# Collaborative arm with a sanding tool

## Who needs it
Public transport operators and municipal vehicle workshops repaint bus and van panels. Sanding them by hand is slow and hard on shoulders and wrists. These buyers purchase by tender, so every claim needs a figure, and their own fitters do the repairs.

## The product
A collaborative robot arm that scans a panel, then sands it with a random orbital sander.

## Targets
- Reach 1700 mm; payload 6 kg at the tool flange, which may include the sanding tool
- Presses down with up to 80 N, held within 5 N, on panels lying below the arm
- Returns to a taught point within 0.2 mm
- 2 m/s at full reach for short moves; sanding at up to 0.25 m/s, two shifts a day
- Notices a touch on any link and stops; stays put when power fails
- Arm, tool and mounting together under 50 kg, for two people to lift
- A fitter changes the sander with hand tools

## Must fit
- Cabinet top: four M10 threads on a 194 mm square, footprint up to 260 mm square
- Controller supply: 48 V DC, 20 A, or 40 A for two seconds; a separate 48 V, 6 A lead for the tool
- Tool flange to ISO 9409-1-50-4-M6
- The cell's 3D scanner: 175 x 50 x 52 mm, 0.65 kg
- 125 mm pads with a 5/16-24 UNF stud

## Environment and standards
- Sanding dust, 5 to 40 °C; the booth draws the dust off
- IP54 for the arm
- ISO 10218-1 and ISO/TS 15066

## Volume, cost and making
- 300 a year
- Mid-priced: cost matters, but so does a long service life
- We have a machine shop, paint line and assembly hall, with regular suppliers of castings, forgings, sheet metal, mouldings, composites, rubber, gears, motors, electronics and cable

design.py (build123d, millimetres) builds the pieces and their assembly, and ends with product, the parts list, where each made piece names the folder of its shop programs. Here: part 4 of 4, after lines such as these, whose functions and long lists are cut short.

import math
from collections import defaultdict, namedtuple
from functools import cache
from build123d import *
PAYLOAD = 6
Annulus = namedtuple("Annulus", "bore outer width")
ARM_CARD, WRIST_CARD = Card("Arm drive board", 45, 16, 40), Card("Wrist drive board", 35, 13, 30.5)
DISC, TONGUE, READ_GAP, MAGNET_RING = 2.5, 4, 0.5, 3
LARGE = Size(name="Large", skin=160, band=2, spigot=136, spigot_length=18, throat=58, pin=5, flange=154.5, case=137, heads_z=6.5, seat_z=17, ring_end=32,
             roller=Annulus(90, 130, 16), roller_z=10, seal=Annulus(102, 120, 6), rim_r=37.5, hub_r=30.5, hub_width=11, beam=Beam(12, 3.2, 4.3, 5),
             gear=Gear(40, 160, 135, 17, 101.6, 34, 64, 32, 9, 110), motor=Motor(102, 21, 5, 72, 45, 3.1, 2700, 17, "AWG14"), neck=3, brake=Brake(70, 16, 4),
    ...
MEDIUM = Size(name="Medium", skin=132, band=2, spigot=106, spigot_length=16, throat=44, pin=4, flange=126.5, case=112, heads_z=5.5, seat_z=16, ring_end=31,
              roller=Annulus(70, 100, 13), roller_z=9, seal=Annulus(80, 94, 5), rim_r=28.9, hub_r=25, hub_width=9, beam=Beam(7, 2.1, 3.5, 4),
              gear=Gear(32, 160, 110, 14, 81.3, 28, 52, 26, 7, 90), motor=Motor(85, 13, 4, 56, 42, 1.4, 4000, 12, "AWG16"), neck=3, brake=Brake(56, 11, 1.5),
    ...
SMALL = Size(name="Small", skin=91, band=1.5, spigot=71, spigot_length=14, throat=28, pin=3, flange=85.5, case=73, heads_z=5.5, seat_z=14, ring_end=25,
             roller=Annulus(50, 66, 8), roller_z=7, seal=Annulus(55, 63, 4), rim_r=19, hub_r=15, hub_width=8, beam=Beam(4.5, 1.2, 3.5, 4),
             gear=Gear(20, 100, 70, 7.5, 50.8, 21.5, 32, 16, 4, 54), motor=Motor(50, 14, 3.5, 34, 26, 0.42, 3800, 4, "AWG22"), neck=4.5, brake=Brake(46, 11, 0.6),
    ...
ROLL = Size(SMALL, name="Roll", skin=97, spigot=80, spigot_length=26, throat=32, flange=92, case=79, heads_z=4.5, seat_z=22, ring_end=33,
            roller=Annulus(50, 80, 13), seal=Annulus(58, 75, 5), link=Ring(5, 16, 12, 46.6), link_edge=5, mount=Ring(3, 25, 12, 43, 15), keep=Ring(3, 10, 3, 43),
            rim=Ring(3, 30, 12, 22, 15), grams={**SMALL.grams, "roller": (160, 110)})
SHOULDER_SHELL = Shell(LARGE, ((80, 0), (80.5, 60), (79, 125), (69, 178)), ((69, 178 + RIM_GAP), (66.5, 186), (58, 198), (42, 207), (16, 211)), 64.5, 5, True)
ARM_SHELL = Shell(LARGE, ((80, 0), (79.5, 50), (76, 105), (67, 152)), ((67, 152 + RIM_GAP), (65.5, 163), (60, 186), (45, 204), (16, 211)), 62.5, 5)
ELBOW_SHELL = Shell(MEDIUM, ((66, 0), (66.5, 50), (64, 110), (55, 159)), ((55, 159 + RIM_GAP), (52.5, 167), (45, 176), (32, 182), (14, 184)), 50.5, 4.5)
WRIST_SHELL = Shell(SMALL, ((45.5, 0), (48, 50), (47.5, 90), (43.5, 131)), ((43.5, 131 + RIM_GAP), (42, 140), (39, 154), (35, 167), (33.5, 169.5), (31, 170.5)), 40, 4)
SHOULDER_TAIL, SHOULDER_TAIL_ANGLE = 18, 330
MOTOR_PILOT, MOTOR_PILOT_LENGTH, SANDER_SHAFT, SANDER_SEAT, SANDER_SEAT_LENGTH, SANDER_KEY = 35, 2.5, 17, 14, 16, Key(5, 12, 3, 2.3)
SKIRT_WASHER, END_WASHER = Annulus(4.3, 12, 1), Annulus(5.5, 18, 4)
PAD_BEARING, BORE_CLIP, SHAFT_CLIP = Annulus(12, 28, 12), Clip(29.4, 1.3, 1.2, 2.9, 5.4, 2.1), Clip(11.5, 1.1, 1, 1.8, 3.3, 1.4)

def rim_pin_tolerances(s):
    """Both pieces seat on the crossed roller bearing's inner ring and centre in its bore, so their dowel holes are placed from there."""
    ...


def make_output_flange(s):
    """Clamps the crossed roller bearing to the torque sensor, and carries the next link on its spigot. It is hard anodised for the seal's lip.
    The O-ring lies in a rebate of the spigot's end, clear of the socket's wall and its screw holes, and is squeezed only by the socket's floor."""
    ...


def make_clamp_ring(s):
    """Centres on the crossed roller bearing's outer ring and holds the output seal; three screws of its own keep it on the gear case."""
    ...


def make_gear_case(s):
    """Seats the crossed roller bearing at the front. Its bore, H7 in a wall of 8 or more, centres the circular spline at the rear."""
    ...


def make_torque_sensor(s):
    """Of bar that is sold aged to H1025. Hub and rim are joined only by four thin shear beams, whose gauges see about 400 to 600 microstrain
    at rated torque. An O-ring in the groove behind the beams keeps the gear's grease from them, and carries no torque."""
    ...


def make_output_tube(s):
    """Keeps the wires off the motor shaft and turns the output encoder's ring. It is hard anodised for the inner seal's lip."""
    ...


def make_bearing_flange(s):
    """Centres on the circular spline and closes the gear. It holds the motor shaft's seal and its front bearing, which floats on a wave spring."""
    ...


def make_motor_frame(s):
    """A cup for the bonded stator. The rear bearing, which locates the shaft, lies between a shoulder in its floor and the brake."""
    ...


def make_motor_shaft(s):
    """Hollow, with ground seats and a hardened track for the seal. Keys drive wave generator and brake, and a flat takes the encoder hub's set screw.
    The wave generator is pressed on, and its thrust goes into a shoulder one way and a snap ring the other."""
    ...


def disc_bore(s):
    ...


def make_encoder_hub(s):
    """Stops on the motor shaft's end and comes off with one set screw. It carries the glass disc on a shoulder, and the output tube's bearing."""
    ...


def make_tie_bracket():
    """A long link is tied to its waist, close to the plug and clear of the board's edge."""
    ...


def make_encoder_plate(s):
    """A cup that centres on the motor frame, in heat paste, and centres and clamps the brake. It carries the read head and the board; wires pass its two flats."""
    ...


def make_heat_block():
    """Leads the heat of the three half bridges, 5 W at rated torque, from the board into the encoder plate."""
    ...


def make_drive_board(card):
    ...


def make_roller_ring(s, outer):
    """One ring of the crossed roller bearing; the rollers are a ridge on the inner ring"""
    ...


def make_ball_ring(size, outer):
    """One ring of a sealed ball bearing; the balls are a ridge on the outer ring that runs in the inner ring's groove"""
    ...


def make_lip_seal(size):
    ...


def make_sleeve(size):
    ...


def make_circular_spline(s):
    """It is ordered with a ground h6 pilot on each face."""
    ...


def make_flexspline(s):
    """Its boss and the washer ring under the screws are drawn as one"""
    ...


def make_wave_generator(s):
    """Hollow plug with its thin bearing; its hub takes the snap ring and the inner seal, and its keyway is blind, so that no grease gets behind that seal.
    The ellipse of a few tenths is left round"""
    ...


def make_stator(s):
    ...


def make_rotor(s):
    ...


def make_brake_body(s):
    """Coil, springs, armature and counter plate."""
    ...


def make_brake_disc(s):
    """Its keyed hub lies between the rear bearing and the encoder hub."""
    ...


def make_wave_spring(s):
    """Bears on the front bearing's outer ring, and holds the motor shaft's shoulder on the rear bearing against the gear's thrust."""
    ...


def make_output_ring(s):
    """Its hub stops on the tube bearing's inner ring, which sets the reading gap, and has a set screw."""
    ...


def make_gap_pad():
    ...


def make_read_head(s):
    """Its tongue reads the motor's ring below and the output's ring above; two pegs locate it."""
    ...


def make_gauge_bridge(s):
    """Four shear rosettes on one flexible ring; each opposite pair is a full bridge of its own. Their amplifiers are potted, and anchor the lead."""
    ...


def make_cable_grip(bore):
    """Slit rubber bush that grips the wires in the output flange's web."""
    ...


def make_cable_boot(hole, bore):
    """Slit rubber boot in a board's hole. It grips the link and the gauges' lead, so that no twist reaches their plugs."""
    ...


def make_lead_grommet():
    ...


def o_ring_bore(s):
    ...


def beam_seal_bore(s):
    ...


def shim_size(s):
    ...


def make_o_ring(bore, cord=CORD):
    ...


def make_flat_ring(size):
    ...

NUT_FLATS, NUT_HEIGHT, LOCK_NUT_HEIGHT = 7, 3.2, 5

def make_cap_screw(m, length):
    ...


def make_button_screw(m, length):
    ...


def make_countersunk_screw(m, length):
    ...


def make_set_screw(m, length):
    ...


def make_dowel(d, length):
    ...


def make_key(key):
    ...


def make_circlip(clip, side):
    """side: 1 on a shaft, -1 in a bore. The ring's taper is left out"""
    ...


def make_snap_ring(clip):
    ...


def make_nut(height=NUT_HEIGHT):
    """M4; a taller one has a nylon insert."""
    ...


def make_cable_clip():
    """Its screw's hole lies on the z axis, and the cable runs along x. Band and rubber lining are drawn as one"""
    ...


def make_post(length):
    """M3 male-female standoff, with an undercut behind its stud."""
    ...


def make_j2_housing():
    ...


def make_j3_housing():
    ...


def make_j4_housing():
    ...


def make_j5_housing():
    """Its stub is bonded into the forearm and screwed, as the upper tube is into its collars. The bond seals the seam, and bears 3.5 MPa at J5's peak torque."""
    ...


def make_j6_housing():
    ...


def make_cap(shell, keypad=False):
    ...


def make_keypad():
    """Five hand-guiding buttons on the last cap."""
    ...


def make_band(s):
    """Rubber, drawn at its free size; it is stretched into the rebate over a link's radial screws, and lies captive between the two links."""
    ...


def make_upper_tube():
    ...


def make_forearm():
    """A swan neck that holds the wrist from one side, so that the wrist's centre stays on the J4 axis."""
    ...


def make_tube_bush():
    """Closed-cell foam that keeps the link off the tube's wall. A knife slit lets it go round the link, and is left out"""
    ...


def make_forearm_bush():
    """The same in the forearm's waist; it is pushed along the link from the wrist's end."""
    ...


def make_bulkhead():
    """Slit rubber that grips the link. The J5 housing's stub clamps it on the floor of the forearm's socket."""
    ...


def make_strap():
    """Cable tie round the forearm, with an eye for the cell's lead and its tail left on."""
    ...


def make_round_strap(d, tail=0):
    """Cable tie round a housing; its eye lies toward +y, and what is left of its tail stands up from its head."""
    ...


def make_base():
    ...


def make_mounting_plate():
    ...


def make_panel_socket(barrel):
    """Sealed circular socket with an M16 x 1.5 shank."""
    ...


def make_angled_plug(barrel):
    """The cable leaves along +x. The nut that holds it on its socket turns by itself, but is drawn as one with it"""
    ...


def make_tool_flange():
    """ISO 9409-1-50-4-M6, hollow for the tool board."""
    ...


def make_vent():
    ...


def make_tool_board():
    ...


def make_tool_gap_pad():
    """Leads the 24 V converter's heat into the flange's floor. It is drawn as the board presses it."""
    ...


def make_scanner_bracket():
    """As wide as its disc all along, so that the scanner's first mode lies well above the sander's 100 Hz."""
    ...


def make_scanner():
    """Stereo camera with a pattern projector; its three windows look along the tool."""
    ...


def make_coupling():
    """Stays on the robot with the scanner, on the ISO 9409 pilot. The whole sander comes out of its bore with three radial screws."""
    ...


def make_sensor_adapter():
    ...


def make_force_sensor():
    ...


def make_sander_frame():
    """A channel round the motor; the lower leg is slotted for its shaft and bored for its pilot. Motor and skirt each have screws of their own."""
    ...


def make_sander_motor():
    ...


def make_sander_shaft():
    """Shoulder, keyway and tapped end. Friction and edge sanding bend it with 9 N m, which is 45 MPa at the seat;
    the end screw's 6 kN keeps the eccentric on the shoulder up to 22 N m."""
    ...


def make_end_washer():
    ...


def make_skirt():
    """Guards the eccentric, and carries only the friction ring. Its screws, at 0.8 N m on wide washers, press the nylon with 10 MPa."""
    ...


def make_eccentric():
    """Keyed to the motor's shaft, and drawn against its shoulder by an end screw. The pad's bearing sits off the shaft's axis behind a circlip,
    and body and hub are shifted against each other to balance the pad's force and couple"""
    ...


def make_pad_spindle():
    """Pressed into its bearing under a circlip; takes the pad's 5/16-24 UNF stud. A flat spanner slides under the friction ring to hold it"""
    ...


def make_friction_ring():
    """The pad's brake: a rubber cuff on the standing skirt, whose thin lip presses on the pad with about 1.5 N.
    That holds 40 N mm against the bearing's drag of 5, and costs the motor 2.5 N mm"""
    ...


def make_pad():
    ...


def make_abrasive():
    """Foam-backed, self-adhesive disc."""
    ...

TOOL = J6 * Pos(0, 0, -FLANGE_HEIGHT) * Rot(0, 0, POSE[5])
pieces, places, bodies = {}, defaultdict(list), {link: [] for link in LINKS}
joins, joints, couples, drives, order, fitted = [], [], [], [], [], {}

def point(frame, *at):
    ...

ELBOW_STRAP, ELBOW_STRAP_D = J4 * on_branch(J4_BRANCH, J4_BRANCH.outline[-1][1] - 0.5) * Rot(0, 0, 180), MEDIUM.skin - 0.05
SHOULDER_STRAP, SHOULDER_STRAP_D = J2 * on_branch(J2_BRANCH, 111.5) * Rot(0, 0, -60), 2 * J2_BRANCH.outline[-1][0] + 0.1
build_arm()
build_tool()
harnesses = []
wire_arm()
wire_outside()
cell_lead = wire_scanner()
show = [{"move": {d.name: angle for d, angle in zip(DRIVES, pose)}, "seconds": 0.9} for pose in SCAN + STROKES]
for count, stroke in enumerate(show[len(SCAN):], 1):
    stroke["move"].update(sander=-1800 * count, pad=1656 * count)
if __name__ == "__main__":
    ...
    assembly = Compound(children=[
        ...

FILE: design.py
        *[at * make_drive_board(ARM_CARD) for at in places["Arm drive board"]],  # Arm drive board
        *[at * make_gauge_bridge(LARGE) for at in places["Large gauge bridge"]],  # Large gauge bridge
        *[at * make_roller_ring(LARGE, True) for at in places["Large roller outer ring"]],  # Large roller outer ring
        *[at * make_roller_ring(LARGE, False) for at in places["Large roller inner ring"]],  # Large roller inner ring
        *[at * make_lip_seal(LARGE.seal) for at in places["Large output seal"]],  # Large output seal
        *[at * make_lip_seal(LARGE.shaft_seal) for at in places["Large shaft seal"]],  # Large shaft seal
        *[at * make_lip_seal(LARGE.tube_seal) for at in places["Large tube seal"]],  # Large tube seal
        *[at * make_o_ring(o_ring_bore(LARGE)) for at in places["Large O ring"]],  # Large O ring
        *[at * make_flat_ring(shim_size(LARGE)) for at in places["Large shim"]],  # Large shim
        *[at * make_o_ring(beam_seal_bore(LARGE), LARGE.beam.cord) for at in places["Large sensor seal"]],  # Large sensor seal
        *[at * make_snap_ring(LARGE.snap) for at in places["Large snap ring"]],  # Large snap ring
        *[at * make_cable_grip(5.8) for at in places["Cable grip 5.8"]],  # Cable grip 5.8
        *[at * make_cable_boot(16, 5.8) for at in places["Cable boot 16x5.8"]],  # Cable boot 16x5.8
        *[at * make_circular_spline(LARGE) for at in places["Large circular spline"]],  # Large circular spline
        *[at * make_flexspline(LARGE) for at in places["Large flexspline"]],  # Large flexspline
        *[at * make_wave_generator(LARGE) for at in places["Large wave generator"]],  # Large wave generator
        *[at * make_stator(LARGE) for at in places["Large stator"]],  # Large stator
        *[at * make_rotor(LARGE) for at in places["Large rotor"]],  # Large rotor
        *[at * make_ball_ring(LARGE.ball, True) for at in places["Large ball outer ring"]],  # Large ball outer ring
        *[at * make_ball_ring(LARGE.ball, False) for at in places["Large ball inner ring"]],  # Large ball inner ring
        *[at * make_ball_ring(LARGE.tube_ball, True) for at in places["Large tube bearing outer ring"]],  # Large tube bearing outer ring
        *[at * make_ball_ring(LARGE.tube_ball, False) for at in places["Large tube bearing inner ring"]],  # Large tube bearing inner ring
        *[at * make_wave_spring(LARGE) for at in places["Large wave spring"]],  # Large wave spring
        *[at * make_lead_grommet() for at in places["Lead grommet"]],  # Lead grommet
        *[at * make_key(LARGE.key) for at in places["Key 3x10"]],  # Key 3x10
        *[at * make_brake_body(LARGE) for at in places["Large brake body"]],  # Large brake body
        *[at * make_brake_disc(LARGE) for at in places["Large brake disc"]],  # Large brake disc
        *[at * make_set_screw(3, 3) for at in places["Set screw M3x3"]],  # Set screw M3x3
        *[at * make_sleeve(Annulus(disc_bore(LARGE), LARGE.encoder, DISC)) for at in places["Large motor encoder disc"]],  # Large motor encoder disc
        *[at * make_output_ring(LARGE) for at in places["Large output encoder ring"]],  # Large output encoder ring
        *[at * make_read_head(LARGE) for at in places["Large read head"]],  # Large read head
        *[at * make_post(15) for at in places["Post M3x15"]],  # Post M3x15
        *[at * make_heat_block() for at in places["Heat block"]],  # Heat block
        *[at * make_gap_pad() for at in places["Gap pad"]],  # Gap pad
        *[at * make_cap_screw(3, 12) for at in places["Screw M3x12"]],  # Screw M3x12
        *[at * make_dowel(5, 10) for at in places["Dowel 5x10"]],  # Dowel 5x10
        *[at * make_cap_screw(8, 20) for at in places["Screw M8x20"]],  # Screw M8x20
        *[at * make_cap_screw(4, 10) for at in places["Screw M4x10"]],  # Screw M4x10
        *[at * make_cap_screw(5, 30) for at in places["Screw M5x30"]],  # Screw M5x30
        *[at * make_cap_screw(6, 35) for at in places["Screw M6x35"]],  # Screw M6x35
        *[at * make_cap_screw(3, 30) for at in places["Screw M3x30"]],  # Screw M3x30
        *[at * make_cap_screw(2, 12) for at in places["Screw M2x12"]],  # Screw M2x12
        *[at * make_cap_screw(3, 6) for at in places["Screw M3x6"]],  # Screw M3x6
        *[at * make_dowel(3, 10) for at in places["Dowel 3x10"]],  # Dowel 3x10
        *[at * make_cap_screw(4, 20) for at in places["Screw M4x20"]],  # Screw M4x20
        *[at * make_j2_housing() for at in places["J2 housing"]],  # J2 housing
        *[at * make_tie_bracket() for at in places["Tie bracket"]],  # Tie bracket
        *[at * make_button_screw(3, 6) for at in places["Button screw M3x6"]],  # Button screw M3x6
        *[at * make_j3_housing() for at in places["J3 housing"]],  # J3 housing
        *[at * make_torque_sensor(MEDIUM) for at in places["Medium torque sensor"]],  # Medium torque sensor
        *[at * make_output_tube(MEDIUM) for at in places["Medium output tube"]],  # Medium output tube
        *[at * make_output_flange(MEDIUM) for at in places["Medium output flange"]],  # Medium output flange
        *[at * make_gear_case(MEDIUM) for at in places["Medium gear case"]],  # Medium gear case
        *[at * make_clamp_ring(MEDIUM) for at in places["Medium clamp ring"]],  # Medium clamp ring
        *[at * make_bearing_flange(MEDIUM) for at in places["Medium bearing flange"]],  # Medium bearing flange
        *[at * make_motor_frame(MEDIUM) for at in places["Medium motor frame"]],  # Medium motor frame
        *[at * make_motor_shaft(MEDIUM) for at in places["Medium motor shaft"]],  # Medium motor shaft
        *[at * make_encoder_plate(MEDIUM) for at in places["Medium encoder plate"]],  # Medium encoder plate
        *[at * make_encoder_hub(MEDIUM) for at in places["Medium encoder hub"]],  # Medium encoder hub
        *[at * make_gauge_bridge(MEDIUM) for at in places["Medium gauge bridge"]],  # Medium gauge bridge
        *[at * make_roller_ring(MEDIUM, True) for at in places["Medium roller outer ring"]],  # Medium roller outer ring
        *[at * make_roller_ring(MEDIUM, False) for at in places["Medium roller inner ring"]],  # Medium roller inner ring
        *[at * make_lip_seal(MEDIUM.seal) for at in places["Medium output seal"]],  # Medium output seal
        *[at * make_lip_seal(MEDIUM.shaft_seal) for at in places["Medium shaft seal"]],  # Medium shaft seal
        *[at * make_lip_seal(MEDIUM.tube_seal) for at in places["Medium tube seal"]],  # Medium tube seal
        *[at * make_o_ring(o_ring_bore(MEDIUM)) for at in places["Medium O ring"]],  # Medium O ring
        *[at * make_flat_ring(shim_size(MEDIUM)) for at in places["Medium shim"]],  # Medium shim
        *[at * make_o_ring(beam_seal_bore(MEDIUM), MEDIUM.beam.cord) for at in places["Medium sensor seal"]],  # Medium sensor seal
        *[at * make_snap_ring(MEDIUM.snap) for at in places["Medium snap ring"]],  # Medium snap ring
        *[at * make_cable_grip(3.6) for at in places["Cable grip 3.6"]],  # Cable grip 3.6
        *[at * make_cable_boot(16, 3.6) for at in places["Cable boot 16x3.6"]],  # Cable boot 16x3.6
        *[at * make_circular_spline(MEDIUM) for at in places["Medium circular spline"]],  # Medium circular spline
        *[at * make_flexspline(MEDIUM) for at in places["Medium flexspline"]],  # Medium flexspline
        *[at * make_wave_generator(MEDIUM) for at in places["Medium wave generator"]],  # Medium wave generator
        *[at * make_stator(MEDIUM) for at in places["Medium stator"]],  # Medium stator
        *[at * make_rotor(MEDIUM) for at in places["Medium rotor"]],  # Medium rotor
        *[at * make_ball_ring(MEDIUM.ball, True) for at in places["Medium ball outer ring"]],  # Medium ball outer ring
        *[at * make_ball_ring(MEDIUM.ball, False) for at in places["Medium ball inner ring"]],  # Medium ball inner ring
        *[at * make_ball_ring(MEDIUM.tube_ball, True) for at in places["Medium tube bearing outer ring"]],  # Medium tube bearing outer ring
        *[at * make_ball_ring(MEDIUM.tube_ball, False) for at in places["Medium tube bearing inner ring"]],  # Medium tube bearing inner ring
        *[at * make_wave_spring(MEDIUM) for at in places["Medium wave spring"]],  # Medium wave spring
        *[at * make_key(SMALL.key) for at in places["Key 2x8"]],  # Key 2x8
        *[at * make_brake_body(MEDIUM) for at in places["Medium brake body"]],  # Medium brake body
        *[at * make_brake_disc(MEDIUM) for at in places["Medium brake disc"]],  # Medium brake disc
        *[at * make_sleeve(Annulus(disc_bore(MEDIUM), MEDIUM.encoder, DISC)) for at in places["Medium motor encoder disc"]],  # Medium motor encoder disc
        *[at * make_output_ring(MEDIUM) for at in places["Medium output encoder ring"]],  # Medium output encoder ring
        *[at * make_read_head(MEDIUM) for at in places["Medium read head"]],  # Medium read head
        *[at * make_dowel(4, 10) for at in places["Dowel 4x10"]],  # Dowel 4x10
        *[at * make_cap_screw(8, 16) for at in places["Screw M8x16"]],  # Screw M8x16
        *[at * make_cap_screw(4, 25) for at in places["Screw M4x25"]],  # Screw M4x25
        *[at * make_cap_screw(3, 25) for at in places["Screw M3x25"]],  # Screw M3x25
        *[at * make_j4_housing() for at in places["J4 housing"]],  # J4 housing
        *[at * make_torque_sensor(ROLL) for at in places["Roll torque sensor"]],  # Roll torque sensor
        *[at * make_output_tube(SMALL) for at in places["Small output tube"]],  # Small output tube
        *[at * make_output_flange(ROLL) for at in places["Roll output flange"]],  # Roll output flange
        *[at * make_gear_case(ROLL) for at in places["Roll gear case"]],  # Roll gear case
        *[at * make_clamp_ring(ROLL) for at in places["Roll clamp ring"]],  # Roll clamp ring
        *[at * make_bearing_flange(SMALL) for at in places["Small bearing flange"]],  # Small bearing flange
        *[at * make_motor_frame(SMALL) for at in places["Small motor frame"]],  # Small motor frame
        *[at * make_motor_shaft(SMALL) for at in places["Small motor shaft"]],  # Small motor shaft
        *[at * make_encoder_plate(SMALL) for at in places["Small encoder plate"]],  # Small encoder plate
        *[at * make_encoder_hub(SMALL) for at in places["Small encoder hub"]],  # Small encoder hub
        *[at * make_drive_board(WRIST_CARD) for at in places["Wrist drive board"]],  # Wrist drive board
        *[at * make_gauge_bridge(SMALL) for at in places["Small gauge bridge"]],  # Small gauge bridge
        *[at * make_roller_ring(ROLL, True) for at in places["Roll roller outer ring"]],  # Roll roller outer ring
        *[at * make_roller_ring(ROLL, False) for at in places["Roll roller inner ring"]],  # Roll roller inner ring
        *[at * make_lip_seal(ROLL.seal) for at in places["Roll output seal"]],  # Roll output seal
        *[at * make_lip_seal(SMALL.shaft_seal) for at in places["Small shaft seal"]],  # Small shaft seal
        *[at * make_lip_seal(SMALL.tube_seal) for at in places["Small tube seal"]],  # Small tube seal
        *[at * make_o_ring(o_ring_bore(ROLL)) for at in places["Roll O ring"]],  # Roll O ring
        *[at * make_flat_ring(shim_size(ROLL)) for at in places["Roll shim"]],  # Roll shim
        *[at * make_cable_boot(13, 3.6) for at in places["Cable boot 13x3.6"]],  # Cable boot 13x3.6
        *[at * make_circular_spline(SMALL) for at in places["Small circular spline"]],  # Small circular spline
        *[at * make_flexspline(SMALL) for at in places["Small flexspline"]],  # Small flexspline
        *[at * make_wave_generator(SMALL) for at in places["Small wave generator"]],  # Small wave generator
        *[at * make_stator(SMALL) for at in places["Small stator"]],  # Small stator
        *[at * make_rotor(SMALL) for at in places["Small rotor"]],  # Small rotor
        *[at * make_ball_ring(SMALL.ball, True) for at in places["Small ball outer ring"]],  # Small ball outer ring
        *[at * make_ball_ring(SMALL.ball, False) for at in places["Small ball inner ring"]],  # Small ball inner ring
        *[at * make_ball_ring(SMALL.tube_ball, True) for at in places["Small tube bearing outer ring"]],  # Small tube bearing outer ring
        *[at * make_ball_ring(SMALL.tube_ball, False) for at in places["Small tube bearing inner ring"]],  # Small tube bearing inner ring
        *[at * make_wave_spring(SMALL) for at in places["Small wave spring"]],  # Small wave spring
        *[at * make_brake_body(SMALL) for at in places["Small brake body"]],  # Small brake body
        *[at * make_brake_disc(SMALL) for at in places["Small brake disc"]],  # Small brake disc
        *[at * make_sleeve(Annulus(disc_bore(SMALL), SMALL.encoder, DISC)) for at in places["Small motor encoder disc"]],  # Small motor encoder disc
        *[at * make_output_ring(SMALL) for at in places["Small output encoder ring"]],  # Small output encoder ring
        *[at * make_read_head(SMALL) for at in places["Small read head"]],  # Small read head
        *[at * make_cap_screw(3, 10) for at in places["Screw M3x10"]],  # Screw M3x10
        *[at * make_cap_screw(3, 20) for at in places["Screw M3x20"]],  # Screw M3x20
        *[at * make_j5_housing() for at in places["J5 housing"]],  # J5 housing
        *[at * make_torque_sensor(SMALL) for at in places["Small torque sensor"]],  # Small torque sensor
        *[at * make_output_flange(SMALL) for at in places["Small output flange"]],  # Small output flange
        *[at * make_gear_case(SMALL) for at in places["Small gear case"]],  # Small gear case
        *[at * make_clamp_ring(SMALL) for at in places["Small clamp ring"]],  # Small clamp ring
        *[at * make_roller_ring(SMALL, True) for at in places["Small roller outer ring"]],  # Small roller outer ring
        *[at * make_roller_ring(SMALL, False) for at in places["Small roller inner ring"]],  # Small roller inner ring
        *[at * make_lip_seal(SMALL.seal) for at in places["Small output seal"]],  # Small output seal
        *[at * make_o_ring(o_ring_bore(SMALL)) for at in places["Small O ring"]],  # Small O ring
        *[at * make_flat_ring(shim_size(SMALL)) for at in places["Small shim"]],  # Small shim
        *[at * make_o_ring(beam_seal_bore(SMALL), SMALL.beam.cord) for at in places["Small sensor seal"]],  # Small sensor seal
        *[at * make_snap_ring(SMALL.snap) for at in places["Small snap ring"]],  # Small snap ring
        *[at * make_cap_screw(3, 8) for at in places["Screw M3x8"]],  # Screw M3x8
        *[at * make_cap_screw(3, 16) for at in places["Screw M3x16"]],  # Screw M3x16
        *[at * make_j6_housing() for at in places["J6 housing"]],  # J6 housing
        *[at * make_cable_grip(2.4) for at in places["Cable grip 2.4"]],  # Cable grip 2.4
        *[at * make_cable_boot(13, 2.4) for at in places["Cable boot 13x2.4"]],  # Cable boot 13x2.4
        *[at * make_mounting_plate() for at in places["Mounting plate"]],  # Mounting plate
        *[at * make_dowel(5, 16) for at in places["Dowel 5x16"]],  # Dowel 5x16
        *[at * make_base() for at in places["Base"]],  # Base
        *[at * make_cap_screw(8, 25) for at in places["Screw M8x25"]],  # Screw M8x25
        *[at * make_panel_socket(17) for at in places["Base socket"]],  # Base socket
        *[at * make_band(LARGE) for at in places["Large band"]],  # Large band
        *[at * make_countersunk_screw(6, 20) for at in places["Countersunk screw M6x20"]],  # Countersunk screw M6x20
        *[at * make_band(LARGE) for at in places["Large pale band"]],  # Large pale band
        *[at * make_upper_tube() for at in places["Upper tube"]],  # Upper tube
        *[at * make_tube_bush() for at in places["Tube bush"]],  # Tube bush
        *[at * make_nut() for at in places["Nut M4"]],  # Nut M4
        *[at * make_cable_clip() for at in places["Cable clip"]],  # Cable clip
        *[at * make_nut(LOCK_NUT_HEIGHT) for at in places["Lock nut M4"]],  # Lock nut M4
        *[at * make_countersunk_screw(5, 25) for at in places["Countersunk screw M5x25"]],  # Countersunk screw M5x25
        *[at * make_countersunk_screw(5, 16) for at in places["Countersunk screw M5x16"]],  # Countersunk screw M5x16
        *[at * make_band(MEDIUM) for at in places["Medium band"]],  # Medium band
        *[at * make_countersunk_screw(5, 20) for at in places["Countersunk screw M5x20"]],  # Countersunk screw M5x20
        *[at * make_forearm() for at in places["Forearm"]],  # Forearm
        *[at * make_forearm_bush() for at in places["Forearm bush"]],  # Forearm bush
        *[at * make_bulkhead() for at in places["Bulkhead"]],  # Bulkhead
        *[at * make_band(ROLL) for at in places["Roll band"]],  # Roll band
        *[at * make_button_screw(4, 5) for at in places["Button screw M4x5"]],  # Button screw M4x5
        *[at * make_countersunk_screw(4, 16) for at in places["Countersunk screw M4x16"]],  # Countersunk screw M4x16
        *[at * make_band(SMALL) for at in places["Small band"]],  # Small band
        *[at * make_vent() for at in places["Vent"]],  # Vent
        *[at * make_tool_flange() for at in places["Tool flange"]],  # Tool flange
        *[at * make_post(6) for at in places["Post M3x6"]],  # Post M3x6
        *[at * make_tool_gap_pad() for at in places["Tool gap pad"]],  # Tool gap pad
        *[at * make_tool_board() for at in places["Tool board"]],  # Tool board
        *[at * make_cap_screw(3, 5) for at in places["Screw M3x5"]],  # Screw M3x5
        *[at * make_panel_socket(12) for at in places["Tool socket"]],  # Tool socket
        *[at * make_band(SMALL) for at in places["Small pale band"]],  # Small pale band
        *[at * make_cap(SHOULDER_SHELL) for at in places["Shoulder cap"]],  # Shoulder cap
        *[at * make_o_ring(127) for at in places["Cap seal 127"]],  # Cap seal 127
        *[at * make_button_screw(2.5, 8) for at in places["Button screw M2.5x8"]],  # Button screw M2.5x8
        *[at * make_cap(ARM_SHELL) for at in places["Arm cap"]],  # Arm cap
        *[at * make_o_ring(123) for at in places["Cap seal 123"]],  # Cap seal 123
        *[at * make_cap(ELBOW_SHELL) for at in places["Elbow cap"]],  # Elbow cap
        *[at * make_o_ring(99) for at in places["Cap seal 99"]],  # Cap seal 99
        *[at * make_cap(WRIST_SHELL) for at in places["Wrist cap"]],  # Wrist cap
        *[at * make_o_ring(78) for at in places["Cap seal 78"]],  # Cap seal 78
        *[at * make_cap(WRIST_SHELL, keypad=True) for at in places["Keypad cap"]],  # Keypad cap
        *[at * make_keypad() for at in places["Keypad"]],  # Keypad
        *[at * make_scanner_bracket() for at in places["Scanner bracket"]],  # Scanner bracket
        *[at * make_scanner() for at in places["Scanner"]],  # Scanner
        *[at * make_force_sensor() for at in places["Force sensor"]],  # Force sensor
        *[at * make_sander_motor() for at in places["Sander motor"]],  # Sander motor
        *[at * make_sander_shaft() for at in places["Sander rotor"]],  # Sander rotor
        *[at * make_eccentric() for at in places["Eccentric"]],  # Eccentric
        *[at * make_ball_ring(PAD_BEARING, True) for at in places["Pad bearing outer ring"]],  # Pad bearing outer ring
        *[at * make_ball_ring(PAD_BEARING, False) for at in places["Pad bearing inner ring"]],  # Pad bearing inner ring
        *[at * make_circlip(BORE_CLIP, -1) for at in places["Bore circlip"]],  # Bore circlip
        *[at * make_circlip(SHAFT_CLIP, 1) for at in places["Shaft circlip"]],  # Shaft circlip
        *[at * make_pad_spindle() for at in places["Pad spindle"]],  # Pad spindle
        *[at * make_skirt() for at in places["Skirt"]],  # Skirt
        *[at * make_friction_ring() for at in places["Friction ring"]],  # Friction ring
        *[at * make_pad() for at in places["Pad"]],  # Pad
        *[at * make_abrasive() for at in places["Abrasive disc"]],  # Abrasive disc
        *[at * make_sensor_adapter() for at in places["Sensor adapter"]],  # Sensor adapter
        *[at * make_sander_frame() for at in places["Sander frame"]],  # Sander frame
        *[at * make_cap_screw(6, 12) for at in places["Screw M6x12"]],  # Screw M6x12
        *[at * make_cap_screw(4, 6) for at in places["Screw M4x6"]],  # Screw M4x6
        *[at * make_cap_screw(4, 16) for at in places["Screw M4x16"]],  # Screw M4x16
        *[at * make_cap_screw(4, 12) for at in places["Screw M4x12"]],  # Screw M4x12
        *[at * make_key(SANDER_KEY) for at in places["Key 5x12"]],  # Key 5x12
        *[at * make_end_washer() for at in places["End washer"]],  # End washer
        *[at * make_flat_ring(SKIRT_WASHER) for at in places["Wide washer M4"]],  # Wide washer M4
        *[at * make_dowel(6, 16) for at in places["Dowel 6x16"]],  # Dowel 6x16
        *[at * make_coupling() for at in places["Coupling"]],  # Coupling
        *[at * make_cap_screw(6, 20) for at in places["Screw M6x20"]],  # Screw M6x20
        *[at * make_angled_plug(12) for at in places["Tool plug"]],  # Tool plug
        *[at * make_angled_plug(12) for at in places["Power plug"]],  # Power plug
        *[at * make_strap() for at in places["Strap"]],  # Strap
        *[at * make_round_strap(ELBOW_STRAP_D) for at in places["Elbow strap"]],  # Elbow strap
        *[at * make_round_strap(SHOULDER_STRAP_D, SHOULDER_TAIL) for at in places["Shoulder strap"]],  # Shoulder strap
        *[at * make_angled_plug(17) for at in places["Base plug"]],  # Base plug
    ])

    product = {
        "name": "Collaborative arm with orbital sander",
        "yearly": 300,
        "pieces": pieces,
        "bodies": bodies,
        "joins": joins,
        "tolerances": {name: held for s in (LARGE, MEDIUM, ROLL, SMALL) for name, held in rim_pin_tolerances(s).items()},
        "joints": joints,
        "couples": couples,
        "drives": drives,
        "tools": [{"on": "Tool flange-1", "at": point(TOOL, 0, 0, 0), "payload_kg": PAYLOAD}],
        "harnesses": harnesses,
        "cables": [cell_lead],
        "order": order,
        "show": show,
        "stands": False,
        "mounted": ["Mounting plate-1"],  # by four M10 screws, which belong to the cabinet and are left out
        "spec": {"grams": 39600, "volts": 48, "ip": 54, "mates": [["Tool flange-1", "PCD 50"]]},
    }
